To: Design team
Subject: Kick-off, standard-size digital metal-gear servo

A components maker for model cars and small robots wants a steering and joint servo to sell beside its own arms, trays and radio gear. Those are tooled already, so the servo must drop into them. We plan 50,000 a year.

**Ratings**
- 0.71 N m at stall and 60 degrees in 0.14 s, both at 6 V. At least 0.5 N m at 4.8 V.
- Steady load of 1.2 kg on a 20 mm arm, with side pulls of 35 N at the top of the output.
- Travel of 90 degrees each way. If control fails, the arm must halt within a further 10 degrees.
- Free play at the arm under 1 degree.
- Not over 8.7 W at stall on 6 V. The receiver supplies 4.8 to 6 V and 2 A at most.

**What it fits**
- Tray opening 41.5 x 21 mm. Fixings on 49.5 x 10 mm need 4.6 mm holes, open to the ends by 2.6 mm.
- Output axis on the long centre line, 10.1 mm from the middle of the fixings, toward the lead.
- Arms with a 25-tooth, 5.9 mm spline and an M3 screw.
- Three-way receiver plug for 0.64 mm pins at 2.54 mm pitch. Lead at least 250 mm.
- Command pulse of 500 to 2,500 microseconds every 20 ms.

**Limits and use**
- At most 60 mm long over the fixings, 50 mm high and 60 g.
- Dry, dusty ground. No water rating.
- Linkages jam and wheels hit kerbs. The servo must survive a jam, and knocks through the arm should not break it.
- Users tug the lead when they unplug it.
- Worn gears must be replaceable with a screwdriver.

We are a mid-sized maker of small drives, with presses, die casting, sheet work, moulding, machining, gear cutting and electronics assembly. Outside suppliers cover sintering, heat treatment, plating, rubber and catalogue parts.

---

## What the arm asks of the motor

The steady load is 1.2 × 9.81 × 0.02 = 0.24 N m, a third of stall. The speed, 60 degrees in 0.14 s, is 429 degrees a second.

The tray opening sets the motor's size. Inside a moulded wall about 17.7 mm is left at the top of the motor's room, so I take a brushed motor 17 mm across and 18 long. It runs at 20,000 rpm, stalls at 3.7 mN m and draws 1.45 A, which is 8.7 W at 6 V.

A reduction of 275:1 turns 20,000 rpm into 437 degrees a second. Lead and bridge leave about 3.5 mN m at stall. With a train efficiency of 0.81, the output gets 3.5 × 275 × 0.81 = 0.78 N m. I size the structure for that, not for 0.71.

## 275:1 in a room 18 mm wide

| Choice | Taken | Alternative, and why it loses |
|---|---|---|
| Stages | Four: 10:52, 12:48, 12:48, 10:33 | Three. After a last stage of 3.3, two stages of 9.1 remain; a 91-tooth wheel at module 0.3 is over 27 mm across |
| Axes | Folded: two gears share the centre pin, one turns above the motor | All in one row. The centres add up to 38.5 mm before the outer radii; the case is 40.7 long |
| Output support | A bearing on each side of the wheel | One bearing above. The tooth force would tilt the shaft with 101 N × 6.55 mm = 0.66 N m |
| Middle case | Glass-filled nylon | Aluminium. It has twice the density (2.7 against 1.36) |

The output wheel is 17.6 mm across and clears the side walls by about 0.24. It has module 0.5. The first three stages have module 0.3, our finest hob.

The second gear is a bell: its rim hangs low and its hollow covers a moulded tower. The tower houses the motor pinion and carries the second gear pin. Gears on different axes that overlap in plan stand at least 0.45 apart, or 0.3 when all end play is taken up.

## Teeth that see a stall

The output wheel carries 0.78 / 0.00825 = 95 N at its teeth. With a face of 3.7 and a cautious form factor of 0.3, its root stress is 95 / (3.7 × 0.5 × 0.3) = 171 MPa. Hard-drawn brass yields near 300, so brass wheels will do.

Pinion teeth come into mesh 3.3 to 5.2 times as often as those of their wheels, so the three pinions after the motor's are case-hardened steel. The motor pinion sees only 2.5 N and stays brass. Hardened wheels would last longer, but thin discs warp in hardening, and the last two meshes have only 0.04 of backlash.

Each steel pinion has its teeth turned down to stubs at one end. These press into broached keyways in the wheel, so torque passes by shape. The compound gears run greased on 2 mm hardened pins, whose ends sit in brass seats.

## Holding the output against the arm

Both bearings are 6 x 10 x 3. Their middles are 8.8 apart. The lower one takes 75 N from the teeth and 35 × 6.8 / 8.8 = 27 N from the arm, 102 N in all, against a static rating of 218 N.

The lower bearing sits on a post on the gear deck, inside a recess in the output gear. This saves height, and the sensor's shaft can pass up through the post. The post bends at its journal by 102 × 1.5 = 153 N mm, under 10 MPa. Ribs over and under the deck tie it to the walls.

The outer rings are pressed in on the bench and the inner rings slide on, so no press force passes through the balls. The shaft has 0.1 of axial float.

## Reading and stopping the travel

A potentiometer on the output axis gives the true angle at power-up. A sensor on the motor would need a homing run and would miss the backlash. The potentiometer's split tongue is 1.76 thick in a 1.7 slot, so it springs against both flanks.

A 2 mm steel pin in the output gear meets moulded stops in the top cover at 95 degrees. At a radius of 6.2 it takes 0.78 / 0.0062 = 126 N. The stop's contact is centred 1.8 above the point where the chamfered hole begins to hold the pin, so the pin bends at 126 × 1.8 / 0.785 = 289 MPa. Its grooves run past that point, so their notch and the supplier's yield strength have yet to be set against this.

## Three mouldings, split where things go in

The upper seam lies level with the gear deck. Motor, sensor and board go in from below, gears from above. Four 2 x 28 screws enter from the base and form their thread in the top cover. Tapered lips with 0.01 of play line up the two ends of each gear pin. The motor's 6.0 nose sits in a closed 6.02 bore, which sets the first mesh.

At this volume moulds are justified, and they ask for even walls and draft. The middle case widens by 0.5 degree a side toward its open rim, where it measures 41.0 x 20.5.

| Pieces | Material | Process |
|---|---|---|
| Top cover, middle case | PA6-GF30 | injection moulded |
| Bottom cover | PA6 | injection moulded |
| Output gear | brass C360 | turned, milled, hobbed; spline slotted |
| Wheels A, B, C | brass C360 | turned, reamed, broached, hobbed |
| Small pinion, pinions B and C | 16MnCr5 | turned, reamed, hobbed, case-hardened; pinion C's bore honed |
| Motor pinion | brass C360 | turned, hobbed |
| Pin seats (4) | brass C360 | turned, knurled, reamed |
| Grommet | NBR | moulded |
| Label | PET | die-cut |
| Control board | FR4 | etched, placed, reflowed |
| Motor, potentiometer, bearings, pins, screws, plug, spring sockets | – | bought |

## Power and lead

One board lies in the bottom cover. Two spring sockets on it grip the motor's tabs, as solder would put the motor pinion beyond a screwdriver's reach. Rests 0.1 under the board keep the sockets on the tabs. Its controller compares the command pulse with the potentiometer and drives an H-bridge. It holds the current to 1.75 A on a reversal, and after 2 s cuts a blocked motor back to the rated torque. Three short wires loop up to the potentiometer.

The flat three-core lead passes through a rubber grommet, which the two lower case parts squeeze. Stops 0.1 from the board's end limit how far a pull on the lead can strain the motor's tabs.

## Building and opening it

1. Press the pin seats into the deck and tower.
2. Fit the motor with its pinion from below and screw it from above. Screw in the potentiometer, then push the board's sockets onto the motor's tabs and fit the lead's grommet.
3. Stand the case upright. Bring gear A in from the side, 1.3 high so that it passes over the motor pinion, and lower it. Drop in both pins.
4. Fit gear B, the output and gear C. Grease the meshes and fit the top cover with its bearing and pin seats.
5. Hold the case shut in a nest, load the program and run the travel.
6. Fit the bottom cover, four screws and the label.

For service, four screws free both covers, and gears A, B, C and the output come off by hand. The motor pinion changes with its motor, as one spare: the board pulls off the tabs and swings aside on its wires, and the motor's two screws lie under gear B. The screws must find their old thread in the nylon.

## Check against the brief

| Target | Verdict |
|---|---|
| 0.71 N m at 6 V; 0.5 at 4.8 V | To be tested: 0.78 and 0.62 worked out; both rest on the assumed efficiency |
| 60 degrees in 0.14 s | To be tested: 0.137 s before gear drag, so 2 % in hand. Drag above about 0.07 mN m at the motor uses that up; the ratio must then fall, at a cost in torque |
| 1.2 kg on 20 mm, steady | Torque met; motor temperature to be tested |
| 35 N side pull | Met at the bearings: 102 N of 218 |
| 90 degrees each way, halt within 10 more | To be tested: the stops at 95 are sized for stall torque, not for a run into them at full speed. That blow must first be worked out from the rotor's inertia, and the pin and stops sized for it |
| Free play under 1 degree | Missed at the worst tolerances: tooth thinning gives 0.4, pin clearances bring it to about 0.8, and the lower bearing's play on its post adds 0.02 / 8.25 rad = 0.14, so 0.9 in all. For this, pinion C's bore is honed to 2.01 and the pin seats are reamed to 2.01; at 2.03 and 2.02 they would add 0.03 / 8.25 rad = 0.21 degrees and miss the target even with true gear centres. Gear centres 0.02 too wide add 0.12 at the last mesh and 0.04 at the one before, about 1.06 in all. Pinion C's teeth must be thinned less or the pin fits tightened, then tested |
| 8.7 W at stall; 2 A supply | 2 A met at stall; 8.7 W not shown. About 1.4 A through lead and bridge, with 10 mA for the board, makes 8.5 W, but motors vary by more than that margin: the order must cap the stall current. The 1.75 A limit on a reversal is to be tested with the controller's program |
| Tray opening | Body met, with 0.25 a side; the grommet's nose stands 4.8 out of the end and must flex past the edge, to be tested |
| Fixings, output position, spline, arm screw, plug | Met: 49.5 x 10, holes 4.6 open by 2.6; axis at 10.1; 25 teeth on 5.9; M3; three ways at 2.54 for 0.64 pins |
| Command pulse | To be tested with the controller's program |
| Lead 250 mm | Met: about 290 |
| 60 x 50 mm | Met: 54.5 x 43.7 |
| 60 g | To be weighed: the pieces add up to about 54 |
| Dust | To be tested: the output has a running gap, not a seal; if grit gets in, the boss needs one |
| Surviving a jam | To be tested: the roots hold a steady stall, 171 of 300 MPa, but repeated stalls will bed in the brass flanks. Root fatigue and the shock of a sudden jam must be worked out before release |
| Knocks through the arm | Missed: there is no slip clutch, and a hard blow at full speed can damage teeth. It takes a sprung arm that gives way above 0.78 N m; tests must show how far above the teeth still hold |
| Tug on the lead | To be tested: the lead's solder joints carry what the grommet lets through; should they give, the lead needs a clamp inside |
| Gears replaceable | Met with a screwdriver: gears A, B, C and the output singly, the motor pinion with its motor as one spare. The spring sockets' grip at 1.75 A under vibration is to be tested |

The sprung arm is not in the model below, and would be a new part beside the arms that the customer has tooled. Will the customer add one to its range, or should we look for room for a clutch inside the servo?

design.py (build123d, millimetres) builds the pieces and their assembly, and ends with product, the parts list, where each made piece names the folder of its shop programs. Its other words: bodies: what moves as one, the first standing still; joins: how the copies of a body hold; joints: a tree, each at 0 in the pose drawn; couples: gears, screws, belts and cables; cables: drawn only; order: each copy with the way it comes from, and how far; show: about six seconds of the product at work; yearly: how many are made in a year; spec: the ratings, loads, sizes and flows of such a product; drives: what moves each axis; tools: tool points with their payload. Part 1 of 2:

FILE: design.py
"""Standard-size digital metal-gear servo: 0.71 N m and 0.14 s for 60 degrees at 6 V."""

import math

from build123d import *


# Case: x along it toward the lead, z up from the base
CASE_L, CASE_W, CASE_R = 40.7, 20.2, 0.8  # at the upper seam
HEIGHT = 39.4  # to the top of the boss
SEAM = 24.8  # upper seam, level with the gear deck
LOW_SEAM = 4.3  # where the bottom cover's taper starts
SEAM_EDGE = 0.1  # broken edges that mark the upper seam
DRAFT = 0.5
SLOPE = math.tan(math.radians(DRAFT))
LOW_L, LOW_W, LOW_R = 41.0, 20.5, 1.0  # the middle case's draft widens it toward its open end
WALL = 1.0  # covers
MID_WALL, DECK_T = 1.25, 1.2  # middle case, under the deck
DECK_UNDER = SEAM - DECK_T
ROOM_R, FLOOR_R = 0.4, 0.3  # inside corners, upright and level
BLEND = 0.5  # how far a rib runs into the wall that carries it
LEAD_IN, EDGE = 0.3, 0.15  # chamfers where a piece is guided in; on other small edges
LIP_T, LIP_H, LIP_PLAY = 1.0, 2.0, 0.01  # tapered lips, which centre the top cover's bores over the deck's before the pins enter
LIP_END_L, LIP_SIDE_X = 9.0, (9.4, 14.7)

# Top cover
SHOULDER_Z, CREST_Z, TAIL_Z, TOP_Z = 33.5, 37.4, 35.3, 37.8
CREST_X = (-1.7, 16.4)
EDGE_R = 0.3
PAD_W, PAD_DRAFT = 18.2, 4
NOSE_X, NOSE_R, NOSE_ANGLE = -14.6, 36.0, 43
PLATE_END_X, PLATE_FOOT_X = 18.4, 19.9
GROOVE_W = 1.1
GROOVE = [(-0.5, 0), (-0.2, 1.2), (0.5, 2.4), (0.6, 4.0), (0.2, 5.5), (-0.5, 6.8), (-0.9, 8.2), (-0.9, 10.0)]
LABEL_X, LABEL_L, LABEL_W, LABEL_T, LABEL_R = -7.4, 10.0, 16.0, 0.2, 0.5
LABEL_PLAY, LABEL_SINK = 0.3, 0.3
BOSS_FOOT_D, BOSS_TOP_D, BOSS_HOLE_D = 14.8, 11.3, 6.4
CEILING_Z, VAULT_W, VAULT_X = 36.4, 16.0, (-15.8, -13.6, 0.0)
EAR_SPAN, EAR_W, EAR_T, EAR_Z, EAR_R, EAR_ROOT_R = 54.5, 18.0, 2.5, 27.3, 0.8, 0.6
MOUNT_L, MOUNT_W, MOUNT_D, MOUNT_SLOT = 49.5, 10.0, 4.6, 2.6  # standard servo tray, holes 49.5 x 10
RIB_SPAN, RIB_W, RIB_H = 48.8, 1.7, 0.9

# Case screws, and the bottom cover's reliefs for their heads
SCREW_X, SCREW_Y, SCREW_D, SCREW_L = 17.9, 7.7, 2.0, 28.0
SCREW_HOLE_D, SCREW_PILOT_D = 2.2, 1.65
PILOT_DEPTHS = (8.0, 10.4)  # cored up to the wall under the shoulder and the tail
TOP_COLUMN_R, MID_COLUMN_R = 1.9, 2.2
SCREW_HEAD_D, SCREW_HEAD_H, SCREW_PITCH = 3.3, 1.2, 0.6
RELIEF_R, RELIEF_H, BOTTOM_CHAMFER, BOTTOM_DRAFT = 2.2, 1.8, 0.5, 5
LOW_LIP_T, LOW_LIP_H, LOW_LIP_PLAY, LOW_LIP_X, LOW_LIP_Y = 0.8, 1.0, 0.1, (2.0, 7.0), (3.9, 5.1)

# Gear train, 275 : 1 in all: (module, teeth, profile shift, thinning for backlash)
MOTOR_PINION, WHEEL_A = (0.3, 10, 0.35, 0.02), (0.3, 52, -0.35, 0.04)
SMALL_PINION, WHEEL_B = (0.3, 12, 0.35, 0.03), (0.3, 48, 0, 0.03)
PINION_B, WHEEL_C = (0.3, 12, 0.35, 0.03), (0.3, 48, 0, 0.01)  # the last two brass wheels keep full teeth: 170 MPa in their roots at stall
PINION_C, OUTPUT_WHEEL = (0.5, 10, 0.4, 0.03), (0.5, 33, 0.14, 0.01)
CENTRES_1, CENTRES_2, CENTRES_4 = 9.3, 9.1, 11.0  # with the shifts; the mould holds them within 0.02, and each mesh bears 0.04
PRESSURE_ANGLE, ADDENDUM, DEDENDUM = 20, 0.95, 1.25  # degrees; modules
OUTPUT_X = 10.1
CENTRE_X = OUTPUT_X - CENTRES_4
SECOND_X = CENTRE_X - CENTRES_2
MOTOR_X = CENTRE_X - CENTRES_1
GAP, END_PLAY = 0.05, 0.1  # between pieces that nearly touch, and under a gear; over a gear
FACE_GAP = 0.5  # between gears that overlap in plan; 0.3 of it is left when all end play is taken up
STUB_PRESS, SEAT_PRESS = 0.03, 0.04  # interference of stub teeth in their wheel; of a pin seat in nylon, before its knurl

PIN_D = 2.0
PIN_BORE, C_BORE = PIN_D + 0.03, PIN_D + 0.01  # pinion C's is honed, as its play shows most at the arm
CENTRE_PIN_L, SECOND_PIN_L = 13.0, 7.9  # their greatest lengths; each keeps end play between its two blind holes
SEAT_D, SEAT_BORE, SEAT_L, SEAT_BOSS_D, SEAT_PROUD = 3.5, PIN_D + 0.01, 1.5, 5.3, 0.2  # knurled outside
SMALL_HUB, C_HUB = (3.5, 3.9), (5.0, 5.7)  # a wheel's bore, and the circle of the keyways that take its pinion's stub teeth
WHEEL_A_T, WHEEL_B_T, WHEEL_C_T = 1.0, 1.2, 2.2
BELL_D, BELL_ROOM_D, BELL_WEB = 9.6, 8.0, 2.0  # wheel B's stepped hub
STUB_PROUD = 0.1  # a pinion's steel end stands out of its wheel and takes the thrust
A_STUB, B_STUB, C_STUB = (length + STUB_PROUD for length in (WHEEL_A_T, BELL_WEB, WHEEL_C_T))
A_FACE, C_FACE = WHEEL_B_T + 2 * FACE_GAP - GAP, 4.35
MOTOR_PINION_Z, MOTOR_PINION_L, MOTOR_PINION_BORE = 24.5, 1.8, 1.45  # pressed on the shaft's knurl until the flat punch meets the shaft's end
DECK_SEAT_Z = SEAM + SEAT_PROUD - SEAT_L
A_Z = DECK_SEAT_Z + SEAT_L + GAP + A_STUB  # each gear's origin: where its pinion meets its wheel
C_Z = A_Z + A_FACE + GAP + C_FACE
B_Z = C_Z - FACE_GAP
TOP_SEAT_Z = C_Z + C_STUB + END_PLAY
B_FACE, BELL_H = TOP_SEAT_Z - END_PLAY - B_Z, B_Z - A_Z - FACE_GAP
TOWER_SEAT_Z = B_Z - B_STUB - GAP - SEAT_L
TOWER_TOP_Z = TOWER_SEAT_Z + SEAT_L - SEAT_PROUD
TOWER_D, TOWER_ROOM_D, TOWER_WINDOW_D, TOWER_ROOF_Z, TOWER_Z = 7.2, 4.4, 5.9, 27.6, 28.8
WHEEL_A_ROOM, WHEEL_A_LIFT = 8.25, 1.3  # from the centre pin to tower and post; gear A comes in this much higher, over the motor pinion

# Output
BEARING = (6.0, 10.0, 3.0)  # MR106ZZ, static rating 218 N; the lower one takes 102 N at stall with the arm's side load
UPPER_BEARING_Z, LOWER_BEARING_Z = 35.4, 26.6
RING_T, RING_GAP, RING_EDGE, SHOULDER_W, RING_RELIEF = 0.5, 0.05, 0.1, 0.6, 0.2
SHOULDER_R = RING_EDGE  # the most that the tool may leave in the corners of the output gear's two seats, so that each ring reaches its shoulder
# Each outer ring is pressed home on the bench, and each inner ring slides on, so no press force passes through the balls
HOUSING_BORE, RECESS_D = BEARING[1] - 0.03, BEARING[1] - 0.01
JOURNAL_D, POST_JOURNAL_D = BEARING[0] - 0.01, BEARING[0] - 0.02
COLLAR_D, COLLAR_Z = 6.6, UPPER_BEARING_Z - END_PLAY  # the shaft lies between this collar and the post's shoulder
HOUSING_D, POST_D, POST_BORE = 12.2, BEARING[0] + 2 * RING_T, 2.9
POST_RIB_T, POST_RIB_H, UNDER_RIB_H, UNDER_POST_D = 1.0, 1.4, 2.0, 5.5  # ribs over and under the deck tie the post to the walls
OUTPUT_Z, OUTPUT_HUB_D = 28.5, 11.8
OUTPUT_T = C_Z - FACE_GAP - OUTPUT_Z
SPLINE_D, SPLINE_ROOT_D, SPLINE_TEETH, SPLINE_LAND = 5.9, 5.1, 25, 0.15  # 25T servo spline, with straight flanks
SPLINE_Z, SPLINE_TOP_Z, SPLINE_CHAMFER = 40.1, 43.7, 0.45
NECK_D, NECK_Z = 4.8, 38.5  # the spline's slotting tool sheds its chips and turns back here
ARM_THREAD_D, ARM_THREAD_L, ARM_DRILL_D, ARM_DRILL_L, ARM_SINK_D = 3.0, 5.0, 2.5, 6.8, 3.6  # M3 arm screw
SLOT_W, SLOT_L, SLOT_H = 1.7, 4.0, 2.0  # drives the potentiometer
STOP_PIN_D, STOP_PIN_L, STOP_PIN_R, STOP_HOLE_L = 2.0, 5.0, 6.2, 2.2  # seats on the floor of a blind hole, and takes 126 N at stall
STOP_PIN_Z = OUTPUT_Z + OUTPUT_T - STOP_HOLE_L
STOP_RIDGE_D, STOP_RIDGE_W = 2.08, 0.5  # raised beside the pin's three grooves
TRAVEL, STOP_ANGLE = 90, 95
STOP_L, STOP_T, STOP_Z, STOP_R = 3.4, 1.2, 32.6, (5.4, 9.5)  # each stop is a cored box, tied to the side wall

# Motor, potentiometer and board
MOTOR_D, MOTOR_L, MOTOR_Z = 17.0, 18.0, 22.5  # MOTOR_Z: its front face
MOTOR_SHAFT_D, MOTOR_NOSE_D, MOTOR_NOSE_H, MOTOR_TAIL_D, MOTOR_TAIL_H = 1.5, 6.0, 1.3, 4.6, 1.6
PILOT_D, PILOT_H = MOTOR_NOSE_D + 0.02, MOTOR_NOSE_H + 0.1  # a closed bore round the motor's nose sets the first mesh
MOTOR_END_T, MOTOR_BORE_D, MOTOR_EDGE_R = 2.2, 12.0, 0.6
ARMATURE_D, ARMATURE_L, ARMATURE_Z, ARMATURE_SLOT, COMMUTATOR_D = 11.4, 8.5, -3.7, 1.2, 3.0
MOTOR_SCREW_PITCH, MOTOR_SCREW_D, MOTOR_SCREW_L, MOTOR_SCREW_HOLE_D, MOTOR_PAD_D = 10.2, 1.6, 4.0, 1.8, 3.8
MOTOR_SEAT_D, SMALL_HEAD_D, SMALL_HEAD_H = 8.6, 3.2, 1.3
HEAD_ROOM_D = SMALL_HEAD_D + 0.4  # flutes in the tower, down which the motor screws' heads reach the deck
TAB_PITCH, TAB_W, TAB_T, TAB_L, TAB_FOOT = 10.6, 1.5, 0.3, 2.6, (3.0, 2.4)
SOCKET, SOCKET_GRIP = (3.0, 2.2, 1.8), 0.04  # spring sockets under the board, which grip the motor's tabs
POCKET_D, POCKET_T, POCKET_H, POCKET_ANGLE = 17.2, 1.0, 8.0, 50
POT_D, POT_H, POT_SHAFT_D, POT_ANGLE = 13.0, 5.0, 2.5, 220
POT_TONGUE_T, POT_TONGUE_L, POT_SLIT_W, POT_SLIT_L = SLOT_W + 0.06, 2.3, 0.4, 5.0  # its two halves spring against the slot's flanks, and leave no play
POT_TRACK_D, POT_WIPER_D, POT_WIPER_H = 10.0, 9.4, 1.5
POT_EAR_R, POT_EAR_ANGLE, POT_EAR_D, POT_EAR_T, POT_EAR_HOLE_D = 8.5, 138, 3.6, 1.0, 1.9
POT_LUG_X, POT_LUG_PITCH, POT_LUG_W, POT_LUG_L = -1.0, 3.0, 1.2, 2.0
POT_POCKET_D, POT_RING_T, POT_RING_H = 13.2, 0.9, 1.5
POT_SCREW_D, POT_SCREW_L, POT_PILOT_D = 1.7, 5.0, 1.35
POT_Z = DECK_UNDER - UNDER_RIB_H - POT_H
BOARD_X, BOARD_W, BOARD_T, BOARD_R = (-15.2, 13.6), 15.6, 0.8, 1.0
BOARD_HOLE_D, TAB_HOLE_D, WIRE_HOLE_D = 5.0, 1.8, 0.9
BOARD_REST_T, BOARD_REST_Y, BOARD_PLAY = 0.85, 6.9, 0.1
LEAD_PAD_X, LEAD_PAD_PITCH = 12.0, 2.2
SENSOR_PAD_X, SENSOR_LOOP_X, SENSOR_BEND = 8.6, 13.0, 2.5  # the loop lets the board lift 10 out of the case

# Lead, grommet and plug
CORE_D, SENSOR_WIRE_D, LEAD_Z = 1.2, 0.8, 3.7
NOTCH_W, NOTCH_H = 5.3, 2.7
LEAD_SLOT = (3 * CORE_D - 0.1, CORE_D - 0.15)  # the grommet is stretched over the lead
GROMMET_FLANGE, GROMMET_LAP, GROMMET_TIP_X, GROMMET_TIP = 0.9, 0.6, 25.3, (5.3, 2.9)
GROMMET_NECK, GROMMET_SQUEEZE = 3.0, 0.3  # closing the case squeezes its rubber by nearly a quarter, onto the lead
JAW_T, JAW_PITCH = 0.9, 2.6  # ribs over and under the neck, which carry the notch's grip along it
GROMMET_X = LOW_L / 2 + GAP
JAW_X = GROMMET_X - GROMMET_NECK + GAP
PLUG_L, PLUG_W, PLUG_T, PLUG_PITCH = 14.0, 7.9, 2.7, 2.54  # three-way servo plug for 0.64 square pins
PLUG_COLLAR_L, PLUG_COLLAR_T, PLUG_KEY, PLUG_MOUTH = 4.0, 3.3, 0.6, 1.0
LATCH_X, LATCH_L, LATCH_W = 8.0, 3.5, 1.3
CONTACT_L, CONTACT_W, CONTACT_X, HEADER_PIN, HEADER_PIN_L = 10.0, 1.6, 1.0, 0.64, 6.0
PLUG_AT, PLUG_HEADING, PLUG_TILT = (49.5, 35.5), 223, 28  # the wires' end of the plug, and the way that the stiff lead points it

UP = (Align.CENTER, Align.CENTER, Align.MIN)
DOWN = (Align.CENTER, Align.CENTER, Align.MAX)
CORNERS = [(sx * SCREW_X, sy * SCREW_Y) for sx in (1, -1) for sy in (1, -1)]
MOTOR_SCREWS = [(MOTOR_X, side * MOTOR_SCREW_PITCH / 2) for side in (1, -1)]
MOTOR_TABS = [(MOTOR_X, side * TAB_PITCH / 2) for side in (1, -1)]
LEAD_PADS = [(LEAD_PAD_X, k * LEAD_PAD_PITCH) for k in (1, 0, -1)]  # ground, supply, signal
SENSOR_PADS = [(SENSOR_PAD_X, k * LEAD_PAD_PITCH) for k in (1, 0, -1)]  # ground, wiper, 3.3 V


def polar(radius, degrees):
    return radius * math.cos(math.radians(degrees)), radius * math.sin(math.radians(degrees))


POT_EARS = [polar(POT_EAR_R, side * POT_EAR_ANGLE) for side in (1, -1)]
POT_SCREWS = [(OUTPUT_X + x, y) for x, y in POT_EARS]


def level(z):
    return Plane.XY.offset(z)


def tip_diameter(gear):
    module, teeth, shift, _ = gear
    return module * (teeth + 2 * (ADDENDUM + shift))


def half_tooth(gear, r):
    """Half the angle that a tooth takes up at that radius."""
    module, teeth, shift, thinning = gear
    alpha, pitch_r = math.radians(PRESSURE_ANGLE), module * teeth / 2
    thickness = module * (math.pi / 2 + 2 * shift * math.tan(alpha)) - thinning
    roll = math.acos(min(pitch_r * math.cos(alpha) / r, 1))
    return math.degrees(thickness / (2 * pitch_r) + math.tan(alpha) - alpha - math.tan(roll) + roll)


def toothed(gear):
    """An involute gear's outline with round roots, and a tooth on +x."""
    module, teeth, shift, _ = gear
    pitch_r, tip_r, step = module * teeth / 2, tip_diameter(gear) / 2, 360 / teeth
    foot_r, root_r = pitch_r + module * (shift - 1), pitch_r + module * (shift - DEDENDUM)
    start = max(pitch_r * math.cos(math.radians(PRESSURE_ANGLE)), foot_r)
    radii = [start + (tip_r - start) * share for share in (0, 0.15, 0.4, 0.7, 1)]
    foot, edges = half_tooth(gear, start), []
    for k in range(teeth):
        middle = k * step
        for side in (-1, 1):
            flank = [Vector(polar(r, middle + side * half_tooth(gear, r))) for r in radii]
            edges.append(Edge.make_spline(flank))
            if start > foot_r:
                edges.append(Edge.make_line(polar(foot_r, middle + side * foot), flank[0]))
        edges.append(Edge.make_three_point_arc(*(polar(tip_r, middle + share * half_tooth(gear, tip_r)) for share in (-1, 0, 1))))
        edges.append(Edge.make_three_point_arc(polar(foot_r, middle + foot), polar(root_r, middle + step / 2), polar(foot_r, middle + step - foot)))
    face = Face(Wire(edges))
    return face if face.normal_at().Z > 0 else -face


def pinion_turn(pinion, wheel):
    """The turn that puts a pinion in mesh with a wheel of that kind which lies on its +x side."""
    return 0 if wheel[1] % 2 else 180 / pinion[1]


A_TURN, B_TURN, C_TURN = pinion_turn(SMALL_PINION, WHEEL_B), pinion_turn(PINION_B, WHEEL_C), pinion_turn(PINION_C, OUTPUT_WHEEL)


def keyways(pinion, hub, turn):
    """The corners of the broach that cuts a keyway for each stub tooth into a wheel's bore."""
    inner_r, outer_r = hub[0] / 2 - GAP, hub[1] / 2
    tooth = [(inner_r, -1), ((inner_r + outer_r) / 2, -1), (outer_r, -1), (outer_r, 0), (outer_r, 1), ((inner_r + outer_r) / 2, 1), (inner_r, 1)]
    return [polar(r, turn + 360 * k / pinion[1] + side * half_tooth(pinion, r)) for k in range(pinion[1]) for r, side in tooth]


A_KEYWAYS, B_KEYWAYS, C_KEYWAYS = keyways(SMALL_PINION, SMALL_HUB, A_TURN), keyways(PINION_B, SMALL_HUB, B_TURN), keyways(PINION_C, C_HUB, C_TURN)


def spline_outline():
    """The corners of the serration, with a land on each tip and in each root."""
    step, corners = 360 / SPLINE_TEETH, []
    for k in range(2 * SPLINE_TEETH):
        r = (SPLINE_ROOT_D if k % 2 else SPLINE_D) / 2
        corners += [polar(r, k * step / 2 + side * math.degrees(SPLINE_LAND / 2 / r)) for side in (-1, 1)]
    return corners


def corner_blocks(radius):
    """Four blocks that reach in from the case's corners and wrap the screws."""
    size = 4 * radius + 2
    with BuildSketch(mode=Mode.PRIVATE) as blocks:
        with Locations(*[(x + math.copysign(size / 2 - radius, x), y + math.copysign(size / 2 - radius, y)) for x, y in CORNERS]):
            RectangleRounded(size, size, radius)
    return blocks.sketch


def room_plan(length, width, column_r, grow=0.0):
    """The inside of a case part: a rectangle less the four screw columns, widened all round by grow."""
    half_l, half_w = length / 2 + grow, width / 2 + grow
    with BuildSketch(mode=Mode.PRIVATE) as plan:
        Rectangle(2 * half_l, 2 * half_w)
        add(corner_blocks(column_r - grow), mode=Mode.SUBTRACT)
        fillet([v for v in plan.vertices() if abs(v.X) > half_l - 0.01 or abs(v.Y) > half_w - 0.01], ROOM_R + grow)
    return plan.sketch


def mouth(diameter, way):
    """The lead-in of a bore that runs up (way 1) or down (way -1) from z = 0."""
    with BuildPart(mode=Mode.PRIVATE) as cone:
        Cone(diameter / 2 + LEAD_IN, diameter / 2, LEAD_IN, rotation=(0 if way > 0 else 180, 0, 0), align=UP)
    return cone.part


def notch_outline():
    """The grommet's notch across the lower seam, seen along x; each half opens toward the seam."""
    half = [(NOTCH_W / 2, LEAD_Z - NOTCH_H / 2), (NOTCH_W / 2, LOW_SEAM - LEAD_IN), (NOTCH_W / 2 + LEAD_IN, LOW_SEAM), (NOTCH_W / 2, LOW_SEAM + LEAD_IN), (NOTCH_W / 2, LEAD_Z + NOTCH_H / 2)]
    with BuildSketch(Plane.YZ.offset(JAW_X - BLEND), mode=Mode.PRIVATE) as notch:
        Polygon(*half, *[(-y, z) for y, z in half[::-1]], align=None)
    return notch.sketch


# Half sections (radius, z) of the turned pieces, before their teeth are cut
SEAT_SECTION = [(SEAT_BORE / 2, 0), (SEAT_D / 2 - LEAD_IN, 0), (SEAT_D / 2, LEAD_IN), (SEAT_D / 2, SEAT_L), (SEAT_BORE / 2 + LEAD_IN, SEAT_L), (SEAT_BORE / 2, SEAT_L - LEAD_IN)]


def disc_section(gear, bore, thickness):
    """A plain wheel from z = 0 to its thickness, up or down; its pinion enters at z = 0."""
    r, tip_r = bore / 2, tip_diameter(gear) / 2
    return [(r + EDGE, 0), (tip_r, 0), (tip_r, thickness), (r, thickness), (r, math.copysign(EDGE, thickness))]


def pinion_section(gear, hub, stub, face, bore=PIN_BORE):
    """The teeth are turned down to stubs below z = 0; these are pressed into the wheel's keyways, up to the full teeth."""
    r, stub_r, tip_r = bore / 2, (hub[1] + STUB_PRESS) / 2, tip_diameter(gear) / 2
    return [(r + EDGE, -stub), (stub_r - LEAD_IN, -stub), (stub_r, LEAD_IN - stub), (stub_r, 0), (tip_r, 0), (tip_r, face - LEAD_IN), (tip_r - LEAD_IN, face),
            (r + EDGE, face), (r, face - EDGE), (r, EDGE - stub)]


def make_top_cover():
    foot_z = SHOULDER_Z - BLEND
    nose_run = (TOP_Z - foot_z) * math.tan(math.radians(NOSE_ANGLE))
    flare = (TOP_Z - foot_z) * math.tan(math.radians(PAD_DRAFT))
    end, inner_end = CASE_L / 2, CASE_L / 2 - WALL
    with BuildPart() as cover:
        # Shell with a sloping shoulder and a short falling tail
        with BuildSketch(level(SEAM)):
            RectangleRounded(CASE_L, CASE_W, CASE_R)
        extrude(amount=EAR_Z - SEAM)
        with BuildSketch(level(EAR_Z)):
            RectangleRounded(CASE_L, CASE_W, CASE_R)
        extrude(amount=TOP_Z - EAR_Z, taper=DRAFT)
        with BuildSketch(Plane.XZ):
            Polygon((-end, SEAM), (end, SEAM), (end, TAIL_Z), (CREST_X[1], CREST_Z), (CREST_X[0], CREST_Z), (-end, SHOULDER_Z), align=None)
        extrude(amount=CASE_W, both=True, mode=Mode.INTERSECT)
        fillet([e for e in cover.edges() if e.bounding_box().min.Z > foot_z], EDGE_R)
        chamfer(cover.faces().sort_by(Axis.Z)[0].edges(), SEAM_EDGE)

        # Label pad with its curved nose and the plate round the output, parted by a wavy groove
        with BuildPart():
            with BuildSketch(Plane.YZ):
                Polygon((-PAD_W / 2 - flare, foot_z), (PAD_W / 2 + flare, foot_z), (PAD_W / 2, TOP_Z), (-PAD_W / 2, TOP_Z), align=None)
            extrude(amount=end, both=True)
            with Locations((NOSE_X + NOSE_R, 0, foot_z)):
                Cone(NOSE_R + nose_run, NOSE_R, TOP_Z - foot_z, align=UP, mode=Mode.INTERSECT)
            with BuildSketch(Plane.XZ):
                Polygon((PLATE_FOOT_X, foot_z), (end, foot_z), (end, TOP_Z), (PLATE_END_X, TOP_Z), (PLATE_FOOT_X, TAIL_Z), align=None)
            extrude(amount=CASE_W, both=True, mode=Mode.SUBTRACT)
            wave = [(x, -y) for x, y in GROOVE[:0:-1]] + GROOVE
            with BuildSketch(level(CREST_Z)):
                with BuildLine():
                    left, right = (Spline(*[(x + side * GROOVE_W / 2, y) for x, y in wave]) for side in (-1, 1))
                    Line(left @ 0, right @ 0)
                    Line(left @ 1, right @ 1)
                make_face()
            extrude(amount=TOP_Z - CREST_Z, dir=(0, 0, 1), mode=Mode.SUBTRACT)
            with BuildSketch(level(TOP_Z)):
                with Locations((LABEL_X, 0)):
                    RectangleRounded(LABEL_L + 2 * LABEL_PLAY, LABEL_W + 2 * LABEL_PLAY, LABEL_R)
            extrude(amount=-LABEL_SINK, mode=Mode.SUBTRACT)
        with Locations((OUTPUT_X, 0, TOP_Z)):
            Cone(BOSS_FOOT_D / 2, BOSS_TOP_D / 2, HEIGHT - TOP_Z, align=UP)
        fillet(cover.faces().sort_by(Axis.Z)[-1].edges(), EDGE_R)

        # Ears with open holes, and a low rib on each
        with BuildSketch(level(EAR_Z)):
            RectangleRounded(EAR_SPAN, EAR_W, EAR_R)
            with GridLocations(MOUNT_L, MOUNT_W, 2, 2):
                Circle(MOUNT_D / 2, mode=Mode.SUBTRACT)
            with GridLocations(MOUNT_L + MOUNT_D, MOUNT_W, 2, 2):
                Rectangle(MOUNT_D, MOUNT_SLOT, mode=Mode.SUBTRACT)
        extrude(amount=EAR_T)
        ear_edges = cover.edges().filter_by(Axis.Y).filter_by_position(Axis.Z, EAR_Z + EAR_T - 0.01, EAR_Z + EAR_T + 0.01)
        fillet([e for e in ear_edges if e.length > MOUNT_W], EAR_ROOT_R)
        with BuildPart() as rib:
            with BuildSketch(level(EAR_Z + EAR_T)):
                SlotOverall(RIB_SPAN, RIB_W)
            extrude(amount=RIB_H)
            fillet(rib.faces().sort_by(Axis.Z)[-1].edges(), EDGE_R)

        # Gear room, with a vault under the label pad
        with BuildPart(mode=Mode.SUBTRACT) as room:
            loft([level(z) * room_plan(CASE_L - 2 * WALL, CASE_W - 2 * WALL, TOP_COLUMN_R, SLOPE * (SEAM - z)) for z in (SEAM, TOP_Z)], ruled=True)
            with BuildSketch(Plane.XZ):
                Polygon((-inner_end, SEAM), (inner_end, SEAM), (inner_end, TAIL_Z - WALL / 2), (CREST_X[1] - WALL, CEILING_Z),
                        (CREST_X[0] + WALL, CEILING_Z), (-inner_end, SHOULDER_Z - WALL), align=None)
            extrude(amount=CASE_W, both=True, mode=Mode.INTERSECT)
            fillet([e for e in room.edges() if e.bounding_box().min.Z > TOWER_TOP_Z and e.bounding_box().size.Y < VAULT_W], FLOOR_R)
            with BuildSketch(Plane.XZ):
                vault_z = SHOULDER_Z - WALL
                Polygon((VAULT_X[0], vault_z), (VAULT_X[2], vault_z), (VAULT_X[2], CEILING_Z), (VAULT_X[1], CEILING_Z), (VAULT_X[0], SHOULDER_Z), align=None)
            extrude(amount=VAULT_W / 2, both=True)

        # Bearing housing, pin bosses and the two stops
        with BuildSketch(level(UPPER_BEARING_Z)):
            with Locations((OUTPUT_X, 0)):
                Circle(HOUSING_D / 2)
        extrude(amount=CEILING_Z - UPPER_BEARING_Z)
        with Locations((CENTRE_X, 0, TOP_SEAT_Z + SEAT_PROUD), (SECOND_X, 0, TOP_SEAT_Z + SEAT_PROUD)):
            Cylinder(SEAT_BOSS_D / 2, CEILING_Z - TOP_SEAT_Z, align=UP)
        with BuildSketch(level(STOP_Z)):
            for side in (1, -1):
                with Locations(Location((OUTPUT_X, 0), side * STOP_ANGLE)):
                    with Locations((STOP_R[1], side * (STOP_PIN_D + STOP_L) / 2)):
                        Rectangle(STOP_R[1] - STOP_R[0], STOP_L, align=(Align.MAX, Align.CENTER))
                        Rectangle(STOP_R[1] - STOP_R[0] - STOP_T, STOP_L - 2 * STOP_T, align=(Align.MAX, Align.CENTER), mode=Mode.SUBTRACT)
        extrude(amount=CEILING_Z - STOP_Z)
        with BuildSketch(Plane.XZ.shift_origin((OUTPUT_X, 0, 0))):
            r, seat_z = HOUSING_BORE / 2, UPPER_BEARING_Z + BEARING[2]
            Polygon((0, UPPER_BEARING_Z), (r + LEAD_IN, UPPER_BEARING_Z), (r, UPPER_BEARING_Z + LEAD_IN), (r, seat_z), (r - SHOULDER_W, seat_z),
                    (r - SHOULDER_W, seat_z + RING_RELIEF), (BOSS_HOLE_D / 2, seat_z + RING_RELIEF), (BOSS_HOLE_D / 2, HEIGHT), (0, HEIGHT), align=None)
        revolve(axis=Axis((OUTPUT_X, 0, 0), (0, 0, 1)), mode=Mode.SUBTRACT)
        with Locations((CENTRE_X, 0, TOP_SEAT_Z), (SECOND_X, 0, TOP_SEAT_Z)):
            Cylinder((SEAT_D - SEAT_PRESS) / 2, SEAT_L, align=UP, mode=Mode.SUBTRACT)
            with Locations((0, 0, SEAT_PROUD)):
                add(mouth(SEAT_D - SEAT_PRESS, 1), mode=Mode.SUBTRACT)
        for x, y in CORNERS:
            depth = PILOT_DEPTHS[x > 0]
            with Locations((x, y, SEAM)):
                Cone(SCREW_PILOT_D / 2, SCREW_PILOT_D / 2 - SLOPE * depth, depth, align=UP, mode=Mode.SUBTRACT)
                Cone(SCREW_HOLE_D / 2, 0, SCREW_HOLE_D / 2, align=UP, mode=Mode.SUBTRACT)
    return cover.part


def tower_room():
    """Plan of the motor pinion's room, open toward wheel A. It lies within the motor's pilot bore, through which it is cored."""
    with BuildSketch(mode=Mode.PRIVATE) as plan:
        with Locations((MOTOR_X, 0)):
            Circle(TOWER_WINDOW_D / 2)
        with Locations((CENTRE_X, 0)):
            Rectangle(2 * WHEEL_A_ROOM, CASE_W, mode=Mode.INTERSECT)
        with Locations((MOTOR_X, 0)):
            Circle(TOWER_ROOM_D / 2)
    return plan.sketch


def make_middle_case():
    journal_r, top = POST_JOURNAL_D / 2, LOWER_BEARING_Z + BEARING[2]
    lip_x, lip_y = (size / 2 - WALL - LIP_PLAY - LIP_T / 2 for size in (CASE_L, CASE_W))
    grow = SLOPE * (DECK_UNDER - LOW_SEAM)
    inner_x, inner_y = (size / 2 - MID_WALL - grow for size in (LOW_L, LOW_W))
    pot_top = POT_Z + POT_H
    with BuildPart() as case:
        # Sleeve with an even wall, closed at the top by the gear deck
        with BuildSketch(level(LOW_SEAM)):
            RectangleRounded(LOW_L, LOW_W, LOW_R)
        extrude(amount=SEAM - LOW_SEAM, taper=DRAFT)
        chamfer(case.faces().sort_by(Axis.Z)[-1].edges(), SEAM_EDGE)
        with BuildPart(mode=Mode.SUBTRACT) as room:
            loft([level(z) * room_plan(2 * inner_x, 2 * inner_y, MID_COLUMN_R, SLOPE * (DECK_UNDER - z)) for z in (LOW_SEAM, DECK_UNDER)], ruled=True)
            fillet(room.faces().sort_by(Axis.Z)[-1].edges(), FLOOR_R)

        # Under the deck: motor pocket and pads
        with BuildSketch(level(DECK_UNDER)):
            with Locations((MOTOR_X, 0)):
                Circle(POCKET_D / 2 + POCKET_T)
                with Locations((polar(POCKET_D / 2, POCKET_ANGLE)[0], 0)):
                    Rectangle(POCKET_D, CASE_W, align=(Align.MIN, Align.CENTER), mode=Mode.INTERSECT)
                    Rectangle(POCKET_T, 2 * (inner_y + BLEND), align=(Align.MIN, Align.CENTER))
                Circle(POCKET_D / 2, mode=Mode.SUBTRACT)
        extrude(amount=-POCKET_H, taper=DRAFT)
        with BuildSketch(level(DECK_UNDER)):
            with Locations(*MOTOR_SCREWS):
                Circle(MOTOR_PAD_D / 2)
            with Locations((MOTOR_X, 0)):
                Circle(MOTOR_SEAT_D / 2)
            with Locations((CENTRE_X, 0)):
                Circle(SEAT_BOSS_D / 2)
        extrude(amount=MOTOR_Z - DECK_UNDER)

        # The sensor's pocket and bosses; it sits on the cross ribs under the post
        with BuildSketch(level(DECK_UNDER)):
            with Locations((OUTPUT_X, 0)):
                Circle(POT_POCKET_D / 2 + POT_RING_T)
                Circle(POT_POCKET_D / 2, mode=Mode.SUBTRACT)
        extrude(amount=-UNDER_RIB_H - POT_RING_H)
        with Locations((OUTPUT_X, 0, pot_top - POT_RING_H)):
            add(mouth(POT_POCKET_D, 1), mode=Mode.SUBTRACT)
        with BuildSketch(level(DECK_UNDER)):
            with Locations((OUTPUT_X, 0)):
                Circle(UNDER_POST_D / 2)
                Rectangle(POST_RIB_T, 2 * (inner_y + BLEND))
                Rectangle(POT_POCKET_D + POT_RING_T, POST_RIB_T)
        extrude(amount=-UNDER_RIB_H)
        with BuildSketch(level(DECK_UNDER)):
            with Locations(*POT_SCREWS):
                Circle(POT_EAR_D / 2)
        extrude(amount=POT_Z + POT_EAR_T - DECK_UNDER, taper=2 * DRAFT)

        # Rests for the board, and the upper jaws on the grommet
        with BuildSketch(level(DECK_UNDER)):
            with Locations((OUTPUT_X, 0)):
                Rectangle(BOARD_REST_T + 2 * grow, 2 * (inner_y + BLEND))
                Rectangle(CASE_W, 2 * (BOARD_REST_Y - grow), mode=Mode.SUBTRACT)
            with Locations((JAW_X - grow, 0)), GridLocations(0, JAW_PITCH, 1, 2):
                Rectangle(inner_x + BLEND + 2 * grow - JAW_X, JAW_T + 2 * grow, align=(Align.MIN, Align.CENTER))
        extrude(amount=LOW_SEAM - DECK_UNDER, taper=DRAFT)

        # On the deck: the lower bearing's post with its shoulder and ribs, and the tower over the motor pinion
        with BuildPart():
            with BuildSketch(Plane.XZ.shift_origin((OUTPUT_X, 0, 0))):
                Polygon((0, SEAM), (POST_D / 2, SEAM), (POST_D / 2, LOWER_BEARING_Z), (journal_r, LOWER_BEARING_Z), (journal_r, top - LEAD_IN), (journal_r - LEAD_IN, top), (0, top), align=None)
            revolve(axis=Axis((OUTPUT_X, 0, 0), (0, 0, 1)))
            with BuildSketch(level(SEAM)):
                with Locations((OUTPUT_X, 0)):
                    Rectangle(POST_RIB_T, 2 * lip_y)
                    Rectangle(lip_x - OUTPUT_X, POST_RIB_T, align=(Align.MIN, Align.CENTER))
            extrude(amount=POST_RIB_H)
            with BuildSketch(level(SEAM)):
                with Locations((SECOND_X, 0)):
                    Circle(TOWER_D / 2)
                with Locations(*MOTOR_SCREWS):
                    Circle(HEAD_ROOM_D / 2, mode=Mode.SUBTRACT)
            extrude(amount=TOWER_Z - SEAM, taper=2 * DRAFT)
            with BuildSketch(level(SEAM)):  # wheel A's room leaves a flat on the post
                with Locations((CENTRE_X, 0)):
                    Rectangle(2 * WHEEL_A_ROOM, CASE_W)
            extrude(amount=top - SEAM, taper=-DRAFT, mode=Mode.SUBTRACT)
        with Locations((SECOND_X, 0, TOWER_ROOF_Z)):
            Cylinder(SEAT_BOSS_D / 2, TOWER_TOP_Z - TOWER_ROOF_Z, align=UP)
        extrude(level(MOTOR_Z + PILOT_H) * tower_room(), TOWER_ROOF_Z - MOTOR_Z - PILOT_H, mode=Mode.SUBTRACT)

        # Lips, with the taper of the top cover's inside
        with BuildPart() as lips:
            with BuildSketch(level(SEAM)):
                with GridLocations(2 * lip_x, 0, 2, 1):
                    Rectangle(LIP_T, LIP_END_L)
                with GridLocations(sum(LIP_SIDE_X), 2 * lip_y, 2, 2):
                    Rectangle(LIP_SIDE_X[1] - LIP_SIDE_X[0], LIP_T)
            extrude(amount=LIP_H, taper=DRAFT)
            chamfer(lips.edges().group_by(Axis.Z)[-1], LEAD_IN)

        # Holes
        for x, seat_z in ((CENTRE_X, DECK_SEAT_Z), (SECOND_X, TOWER_SEAT_Z)):
            with Locations((x, 0, seat_z)):
                Cylinder((SEAT_D - SEAT_PRESS) / 2, SEAT_L, align=UP, mode=Mode.SUBTRACT)
                with Locations((0, 0, SEAT_L - SEAT_PROUD)):
                    add(mouth(SEAT_D - SEAT_PRESS, -1), mode=Mode.SUBTRACT)
        for x, z, diameter, length in ((MOTOR_X, MOTOR_Z, PILOT_D, PILOT_H), (OUTPUT_X, pot_top, POST_BORE, top - pot_top)):
            with Locations((x, 0, z)):
                Cylinder(diameter / 2, length, align=UP, mode=Mode.SUBTRACT)
                add(mouth(diameter, 1), mode=Mode.SUBTRACT)
        with Locations(*[(x, y, MOTOR_Z) for x, y in MOTOR_SCREWS]):
            Cylinder(MOTOR_SCREW_HOLE_D / 2, SEAM - MOTOR_Z, align=UP, mode=Mode.SUBTRACT)
        with Locations(*[(x, y, POT_Z + POT_EAR_T) for x, y in POT_SCREWS]):
            Cylinder(POT_PILOT_D / 2, SEAM - POT_Z - POT_EAR_T, align=UP, mode=Mode.SUBTRACT)
        with BuildSketch(level((SEAM + LOW_SEAM) / 2)):
            with Locations(*CORNERS):
                Circle(SCREW_HOLE_D / 2)
        extrude(amount=(SEAM - LOW_SEAM) / 2, both=True, taper=-DRAFT, mode=Mode.SUBTRACT)
        extrude(notch_outline(), GROMMET_NECK + WALL, dir=(1, 0, 0), mode=Mode.SUBTRACT)
    return case.part


def make_bottom_cover():
    inner_x, inner_y = (size / 2 - MID_WALL for size in (LOW_L, LOW_W))
    lip_x, lip_y = (inner - LOW_LIP_PLAY - LOW_LIP_T / 2 for inner in (inner_x, inner_y))
    lip_end_l, lip_side_l = LOW_LIP_Y[1] - LOW_LIP_Y[0], LOW_LIP_X[1] - LOW_LIP_X[0]
    with BuildPart() as cover:
        with BuildSketch(level(LOW_SEAM)):
            RectangleRounded(LOW_L, LOW_W, LOW_R)
        extrude(amount=-LOW_SEAM, taper=BOTTOM_DRAFT)
        extrude(corner_blocks(RELIEF_R), RELIEF_H, mode=Mode.SUBTRACT)
        chamfer(cover.faces().sort_by(Axis.Z)[0].edges(), BOTTOM_CHAMFER)

        # Tray, stepped over the reliefs
        for floor_z, column_r in ((RELIEF_H + WALL, TOP_COLUMN_R), (WALL, RELIEF_R + WALL)):
            with BuildPart(mode=Mode.SUBTRACT) as room:
                extrude(level(floor_z) * room_plan(2 * inner_x, 2 * inner_y, column_r), LOW_SEAM)
                fillet(room.faces().sort_by(Axis.Z)[0].edges(), FLOOR_R)

        # Lips that enter the middle case, on feet that join the wall
        for foot, z0, z1 in ((BLEND, WALL, LOW_SEAM), (0, LOW_SEAM, LOW_SEAM + LOW_LIP_H)):
            with BuildSketch(level(z0)):
                with GridLocations(2 * lip_x + foot, sum(LOW_LIP_Y), 2, 2):
                    Rectangle(LOW_LIP_T + foot, lip_end_l)
                with GridLocations(sum(LOW_LIP_X), 2 * lip_y + foot, 2, 2):
                    Rectangle(lip_side_l, LOW_LIP_T + foot)
            extrude(amount=z1 - z0)
        chamfer(cover.edges().group_by(Axis.Z)[-1], LEAD_IN)

        # Stops at the board's end, which keep a pull on the lead off the motor's tabs
        stop_x = BOARD_X[1] + BOARD_PLAY
        with BuildSketch(*[Plane.XZ.offset(side * sum(LOW_LIP_Y) / 2) for side in (1, -1)]):
            Polygon((stop_x, WALL), (lip_x, WALL), (lip_x, LOW_SEAM), (stop_x + LEAD_IN, LOW_SEAM), (stop_x, LOW_SEAM - LEAD_IN), align=None)
        extrude(amount=lip_end_l / 2, both=True)

        # Rests under the board, and the lower jaws on the grommet
        with BuildSketch(level(WALL)):
            with GridLocations(0, BOARD_REST_Y + inner_y + BLEND, 1, 2), Locations((OUTPUT_X, 0), (MOTOR_X, 0)):  # the second pair keeps the sockets on the motor's tabs
                Rectangle(BOARD_REST_T, inner_y + BLEND - BOARD_REST_Y)
            with Locations((JAW_X, 0)), GridLocations(0, JAW_PITCH, 1, 2):
                Rectangle(inner_x + BLEND - JAW_X, JAW_T, align=(Align.MIN, Align.CENTER))
        extrude(amount=LOW_SEAM - BOARD_T - BOARD_PLAY - WALL)
        with Locations(*CORNERS):
            Cylinder(SCREW_HOLE_D / 2, LOW_SEAM, align=UP, mode=Mode.SUBTRACT)
        extrude(notch_outline(), GROMMET_NECK + WALL, dir=(1, 0, 0), mode=Mode.SUBTRACT)
    return cover.part


def make_label():
    with BuildPart() as label:
        with BuildSketch():
            RectangleRounded(LABEL_L, LABEL_W, LABEL_R)
        extrude(amount=LABEL_T)
    return label.part


def make_grommet():
    """Along x from the case's end face; the lead passes through its slot."""
    neck_w, neck_h = NOTCH_W + GROMMET_SQUEEZE, NOTCH_H + GROMMET_SQUEEZE
    flange = (neck_w + 2 * GROMMET_LAP, neck_h + 2 * GROMMET_LAP)
    with BuildPart() as grommet:
        with BuildSketch(Plane.YZ):
            Rectangle(neck_w, neck_h)
        extrude(amount=-GROMMET_NECK)
        with BuildSketch(Plane.YZ, Plane.YZ.offset(-GROMMET_NECK - GROMMET_FLANGE)):
            RectangleRounded(*flange, GROMMET_LAP)
        extrude(amount=GROMMET_FLANGE)
        with BuildSketch(Plane.YZ.offset(GROMMET_FLANGE)):
            RectangleRounded(neck_w + GROMMET_LAP, neck_h + GROMMET_LAP, GROMMET_LAP)
        with BuildSketch(Plane.YZ.offset(GROMMET_TIP_X - GROMMET_X)):
            RectangleRounded(*GROMMET_TIP, GROMMET_LAP)
        loft()
        with BuildSketch(Plane.YZ):
            SlotOverall(*LEAD_SLOT)
        extrude(amount=GROMMET_TIP_X - GROMMET_X, both=True, mode=Mode.SUBTRACT)
    return grommet.part


def drill_point(diameter):
    return diameter / 2 / math.tan(math.radians(59))


def output_section():
    """Half section of the output gear's blank; z = 0 is the underside of its hub."""
    z = lambda height: height - LOWER_BEARING_Z
    tip_r, journal_r, seat_r, depth = tip_diameter(OUTPUT_WHEEL) / 2, JOURNAL_D / 2, RECESS_D / 2, BEARING[2]
    spline_r, thread_r, top = SPLINE_D / 2, ARM_THREAD_D / 2, z(SPLINE_TOP_Z)
    relief_r = BEARING[1] / 2 - SHOULDER_W
    outer = [(OUTPUT_HUB_D / 2 - EDGE, 0), (OUTPUT_HUB_D / 2, EDGE), (OUTPUT_HUB_D / 2, z(OUTPUT_Z)), (tip_r, z(OUTPUT_Z)), (tip_r, z(OUTPUT_Z + OUTPUT_T)),
             (COLLAR_D / 2, z(OUTPUT_Z + OUTPUT_T)), (COLLAR_D / 2, z(COLLAR_Z)), (journal_r, z(COLLAR_Z)), (journal_r, z(NECK_Z) - LEAD_IN),
             (journal_r - LEAD_IN, z(NECK_Z)), (NECK_D / 2, z(NECK_Z)), (NECK_D / 2, z(SPLINE_Z)), (spline_r - LEAD_IN, z(SPLINE_Z)), (spline_r, z(SPLINE_Z) + LEAD_IN),
             (spline_r, top - SPLINE_CHAMFER), (spline_r - SPLINE_CHAMFER, top)]
    arm_hole = [(ARM_SINK_D / 2, top), (thread_r, top - ARM_SINK_D / 2 + thread_r), (thread_r, top - ARM_THREAD_L), (ARM_DRILL_D / 2, top - ARM_THREAD_L),
                (ARM_DRILL_D / 2, top - ARM_DRILL_L), (0, top - ARM_DRILL_L - drill_point(ARM_DRILL_D))]
    recess = [(0, depth + RING_RELIEF), (relief_r, depth + RING_RELIEF), (relief_r, depth), (seat_r, depth), (seat_r, LEAD_IN), (seat_r + LEAD_IN, 0)]
    return outer + arm_hole + recess


def make_output_gear():
    spline_z, floor_z = SPLINE_Z - LOWER_BEARING_Z, STOP_PIN_Z - LOWER_BEARING_Z
    with BuildPart() as gear:
        with BuildSketch(Plane.XZ):
            Polygon(*output_section(), align=None)
        revolve(axis=Axis.Z)
        extrude(toothed(OUTPUT_WHEEL), SPLINE_TOP_Z - LOWER_BEARING_Z, mode=Mode.INTERSECT)
        with BuildSketch(level(spline_z)):
            Circle(SPLINE_D)
            Polygon(*spline_outline(), align=None, mode=Mode.SUBTRACT)
        extrude(amount=SPLINE_TOP_Z - SPLINE_Z, mode=Mode.SUBTRACT)
        for flare, depth, taper in ((0, SLOT_H, 0), (2 * LEAD_IN, LEAD_IN, 45)):  # the sensor's slot and its mouth
            with BuildSketch(level(BEARING[2] + RING_RELIEF)):
                SlotOverall(SLOT_L + flare, SLOT_W + flare)
            extrude(amount=depth, taper=taper, mode=Mode.SUBTRACT)
        with Locations((STOP_PIN_R, 0, floor_z)):
            Cylinder(STOP_PIN_D / 2, STOP_HOLE_L, align=UP, mode=Mode.SUBTRACT)
            Cone(0, STOP_PIN_D / 2, drill_point(STOP_PIN_D), align=DOWN, mode=Mode.SUBTRACT)
            with Locations((0, 0, STOP_HOLE_L)):
                add(mouth(STOP_PIN_D, -1), mode=Mode.SUBTRACT)
    return gear.part


def cut_gear(section, gear, broach=None):
    """A turned blank with its teeth, and with the keyways in its bore if it takes a pinion."""
    z0, z1 = min(z for _, z in section), max(z for _, z in section)
    with BuildPart() as blank:
        with BuildSketch(Plane.XZ):
            Polygon(*section, align=None)
        revolve(axis=Axis.Z)
        extrude(level(z0) * toothed(gear), z1 - z0, mode=Mode.INTERSECT)
        if broach:
            with BuildSketch(level(z0)):
                Polygon(*broach, align=None)
            extrude(amount=z1 - z0, mode=Mode.SUBTRACT)
    return blank.part


def make_motor_pinion():
    r, tip_r = MOTOR_PINION_BORE / 2, tip_diameter(MOTOR_PINION) / 2
    section = [(r + LEAD_IN, 0), (tip_r, 0), (tip_r, MOTOR_PINION_L - LEAD_IN), (tip_r - LEAD_IN, MOTOR_PINION_L), (r, MOTOR_PINION_L), (r, LEAD_IN)]
    return cut_gear(section, MOTOR_PINION)


def make_small_pinion():
    return cut_gear(pinion_section(SMALL_PINION, SMALL_HUB, A_STUB, A_FACE), SMALL_PINION)


def make_pinion_b():
    return cut_gear(pinion_section(PINION_B, SMALL_HUB, B_STUB, B_FACE), PINION_B)


def make_pinion_c():
    return cut_gear(pinion_section(PINION_C, C_HUB, C_STUB, C_FACE, C_BORE), PINION_C)


def make_wheel_a():
    return cut_gear(disc_section(WHEEL_A, SMALL_HUB[0], -WHEEL_A_T), WHEEL_A, A_KEYWAYS)


def make_wheel_b():
    r, tip_r, hub_r, room_r = SMALL_HUB[0] / 2, tip_diameter(WHEEL_B) / 2, BELL_D / 2, BELL_ROOM_D / 2
    section = [(room_r, -BELL_H), (tip_r, -BELL_H), (tip_r, WHEEL_B_T - BELL_H), (hub_r, WHEEL_B_T - BELL_H), (hub_r, -LEAD_IN), (hub_r - LEAD_IN, 0),
               (r + EDGE, 0), (r, -EDGE), (r, -BELL_WEB), (room_r, -BELL_WEB)]
    return cut_gear(section, WHEEL_B, B_KEYWAYS)


def make_wheel_c():
    return cut_gear(disc_section(WHEEL_C, C_HUB[0], WHEEL_C_T), WHEEL_C, C_KEYWAYS)


def make_pin_seat():
    """It is pressed in with z = 0 first; the pin enters at the other end."""
    with BuildPart() as seat:
        with BuildSketch(Plane.XZ):
            Polygon(*SEAT_SECTION, align=None)
        revolve(axis=Axis.Z)
    return seat.part

def make_board():
    """Its parts' side is +z; it lies in the servo with that side down."""
    with BuildPart() as board:
        with BuildSketch():
            with Locations((sum(BOARD_X) / 2, 0)):
                RectangleRounded(BOARD_X[1] - BOARD_X[0], BOARD_W, BOARD_R)
            with Locations((MOTOR_X, 0)):
                Circle(BOARD_HOLE_D / 2, mode=Mode.SUBTRACT)
            with Locations(*MOTOR_TABS):
                Circle(TAB_HOLE_D / 2, mode=Mode.SUBTRACT)
            with Locations(*LEAD_PADS, *SENSOR_PADS):
                Circle(WIRE_HOLE_D / 2, mode=Mode.SUBTRACT)
        extrude(amount=BOARD_T)
    return board.part


# Bought pieces
def make_motor_can():
    """Front face at z = 0."""
    with BuildPart() as can:
        Cylinder(MOTOR_D / 2, MOTOR_L, align=DOWN)
        fillet(can.edges().filter_by(GeomType.CIRCLE).sort_by(Axis.Z)[-1], MOTOR_EDGE_R)
        Cylinder(MOTOR_NOSE_D / 2, MOTOR_NOSE_H, align=UP)
        with Locations((0, 0, -MOTOR_L)):
            Cylinder(MOTOR_TAIL_D / 2, MOTOR_TAIL_H, align=DOWN)
            with GridLocations(0, TAB_PITCH, 1, 2):
                Box(TAB_W, TAB_T, TAB_L, align=DOWN)
                Box(*TAB_FOOT, MOTOR_Z - MOTOR_L - LOW_SEAM, align=DOWN)
        with Locations((0, 0, -MOTOR_END_T)):
            Cylinder(MOTOR_BORE_D / 2, MOTOR_L - 2 * MOTOR_END_T, align=DOWN, mode=Mode.SUBTRACT)
        with Locations((0, 0, -MOTOR_L)):
            Cylinder((MOTOR_SHAFT_D + GAP) / 2, MOTOR_L + MOTOR_NOSE_H, align=UP, mode=Mode.SUBTRACT)
        with GridLocations(0, MOTOR_SCREW_PITCH, 1, 2):
            Cylinder(MOTOR_SCREW_D / 2, MOTOR_END_T + FLOOR_R, align=DOWN, mode=Mode.SUBTRACT)
    return can.part


def make_motor_rotor():
    with BuildPart() as rotor:
        with Locations((0, 0, GAP - MOTOR_L)):
            Cylinder(MOTOR_SHAFT_D / 2, MOTOR_L - GAP + MOTOR_PINION_Z + MOTOR_PINION_L - MOTOR_Z, align=UP)
        with Locations((0, 0, -MOTOR_END_T - GAP)):
            Cylinder(COMMUTATOR_D / 2, MOTOR_L - 2 * (MOTOR_END_T + GAP), align=DOWN)
        with BuildSketch(level(ARMATURE_Z)):
            Circle(ARMATURE_D / 2)
            with PolarLocations(ARMATURE_D / 2, 3):
                Rectangle(ARMATURE_D / 2, ARMATURE_SLOT, mode=Mode.SUBTRACT)
        extrude(amount=-ARMATURE_L)
    return rotor.part


def make_spring_socket():
    """Soldered face at z = 0; the motor's tab enters there, through the board."""
    with BuildPart() as socket:
        Box(*SOCKET, align=DOWN)
        Box(TAB_W + 2 * GAP, TAB_T - SOCKET_GRIP, SOCKET[2], align=DOWN, mode=Mode.SUBTRACT)
    return socket.part


def make_pot_body():
    """Rear face at z = 0."""
    with BuildPart() as pot:
        Cylinder(POT_D / 2, POT_H, align=UP)
        with BuildSketch():
            for x, y in POT_EARS:
                SlotCenterPoint((x / 2, y / 2), (x, y), POT_EAR_D)
            with Locations(*POT_EARS):
                Circle(POT_EAR_HOLE_D / 2, mode=Mode.SUBTRACT)
        extrude(amount=POT_EAR_T)
        with Locations((POT_LUG_X, 0)), GridLocations(0, POT_LUG_PITCH, 1, 3):
            Box(TAB_T, POT_LUG_W, POT_LUG_L, align=DOWN)
        with Locations((0, 0, POT_EAR_T)):
            Cylinder((POT_SHAFT_D + GAP) / 2, POT_H, align=UP, mode=Mode.SUBTRACT)
            Cylinder(POT_TRACK_D / 2, POT_WIPER_H + 2 * GAP, align=UP, mode=Mode.SUBTRACT)
    return pot.part


def make_pot_shaft():
    top = LOWER_BEARING_Z + BEARING[2] + SLOT_H - POT_Z
    with BuildPart() as shaft:
        with Locations((0, 0, POT_EAR_T + GAP)):
            Cylinder(POT_WIPER_D / 2, POT_WIPER_H, align=UP)
            Cylinder(POT_SHAFT_D / 2, top - POT_TONGUE_L - POT_EAR_T - GAP, align=UP)
        with BuildSketch(level(top - POT_TONGUE_L)):
            Circle(POT_SHAFT_D / 2)
            Rectangle(POT_SHAFT_D, POT_TONGUE_T, mode=Mode.INTERSECT)
        extrude(amount=POT_TONGUE_L)
        chamfer(shaft.faces().sort_by(Axis.Z)[-1].edges(), LEAD_IN)
        with Locations((0, 0, top)):
            Box(POT_SHAFT_D, POT_SLIT_W, POT_SLIT_L, align=DOWN, mode=Mode.SUBTRACT)
    return shaft.part


def bearing_ring(inner):
    bore, outside, width = BEARING
    split = bore / 2 + RING_T
    with BuildPart() as ring:
        with BuildSketch(Plane.XZ):
            if inner:
                r = bore / 2
                Polygon((r + RING_EDGE, 0), (split, 0), (split, width), (r + RING_EDGE, width), (r, width - RING_EDGE), (r, RING_EDGE), align=None)
            else:
                r, rim = split + RING_GAP, outside / 2 - RING_T
                Polygon((r, EDGE), (rim, EDGE), (rim, 0), (outside / 2 - RING_EDGE, 0), (outside / 2, RING_EDGE), (outside / 2, width - RING_EDGE), (outside / 2 - RING_EDGE, width),
                        (rim, width), (rim, width - EDGE), (r, width - EDGE), align=None)
        revolve(axis=Axis.Z)
    return ring.part


def make_upper_inner_ring():
    return bearing_ring(True)


def make_upper_outer_ring():
    return bearing_ring(False)


def make_lower_inner_ring():
    return bearing_ring(True)


def make_lower_outer_ring():
    return bearing_ring(False)


def dowel(diameter, length):
    with BuildPart() as pin:
        Cylinder(diameter / 2, length, align=UP)
        chamfer(pin.edges().filter_by(GeomType.CIRCLE), EDGE)
    return pin.part


def make_centre_pin():
    return dowel(PIN_D, CENTRE_PIN_L)


def make_second_pin():
    return dowel(PIN_D, SECOND_PIN_L)


def make_stop_pin():
    with BuildPart() as pin:
        add(dowel(STOP_PIN_D, STOP_PIN_L))
        with BuildSketch(level(LEAD_IN)):
            with PolarLocations(STOP_RIDGE_D / 2, 3):
                Rectangle(STOP_PIN_D / 4, STOP_RIDGE_W, align=(Align.MAX, Align.CENTER))
            Circle(STOP_RIDGE_D / 2, mode=Mode.INTERSECT)
        extrude(amount=STOP_PIN_L / 2 - LEAD_IN)
    return pin.part


def pan_screw(diameter, length, head_d, head_h, point):
    """Cross-recessed pan head on z = 0, shank toward -z."""
    r = diameter / 2
    with BuildPart() as screw:
        with BuildSketch(Plane.XZ):
            Polygon((0, -length), (r - 0.5 * point, -length), (r, point - length), (r, 0), (head_d / 2, 0), (head_d / 2, head_h), (0, head_h), align=None)
        revolve(axis=Axis.Z)
        fillet(screw.faces().sort_by(Axis.Z)[-1].edges(), 0.45 * head_h)
        with BuildSketch(level(head_h)):
            Rectangle(0.55 * head_d, 0.14 * head_d)
            Rectangle(0.14 * head_d, 0.55 * head_d)
        extrude(amount=-0.6 * head_h, mode=Mode.SUBTRACT)
    return screw.part


def make_case_screw():
    return pan_screw(SCREW_D, SCREW_L, SCREW_HEAD_D, SCREW_HEAD_H, SCREW_PITCH)


def make_motor_screw():
    return pan_screw(MOTOR_SCREW_D, MOTOR_SCREW_L, SMALL_HEAD_D, SMALL_HEAD_H, MOTOR_SCREW_D / 5)


def make_pot_screw():
    return pan_screw(POT_SCREW_D, POT_SCREW_L, SMALL_HEAD_D, SMALL_HEAD_H, 0.8 * POT_SCREW_D)


def make_plug():
    """Standing on edge; the wires enter at x = 0 and the sockets open at the far end."""
    with BuildPart() as plug:
        with BuildSketch(Plane.YZ):
            Rectangle(PLUG_T, PLUG_W)
        extrude(amount=PLUG_L)
        chamfer(plug.edges().filter_by(Axis.X).group_by(Axis.Y)[0], PLUG_KEY)  # keys it in the receiver
        with BuildSketch(Plane.YZ):
            RectangleRounded(PLUG_COLLAR_T, PLUG_W, EDGE_R)
        extrude(amount=PLUG_COLLAR_L)
        with Locations(*[(0, 0, k * PLUG_PITCH) for k in (-1, 0, 1)]):
            Box(PLUG_L - CONTACT_X, CONTACT_W, CONTACT_W, align=(Align.MIN, Align.CENTER, Align.CENTER), mode=Mode.SUBTRACT)
            with Locations((PLUG_L, 0, 0)):
                Box(2 * CONTACT_X, PLUG_MOUTH, PLUG_MOUTH, mode=Mode.SUBTRACT)
            with Locations((LATCH_X, PLUG_T / 2, 0)):
                Box(LATCH_L, PLUG_T - CONTACT_W, LATCH_W, mode=Mode.SUBTRACT)  # latch window
    return plug.part
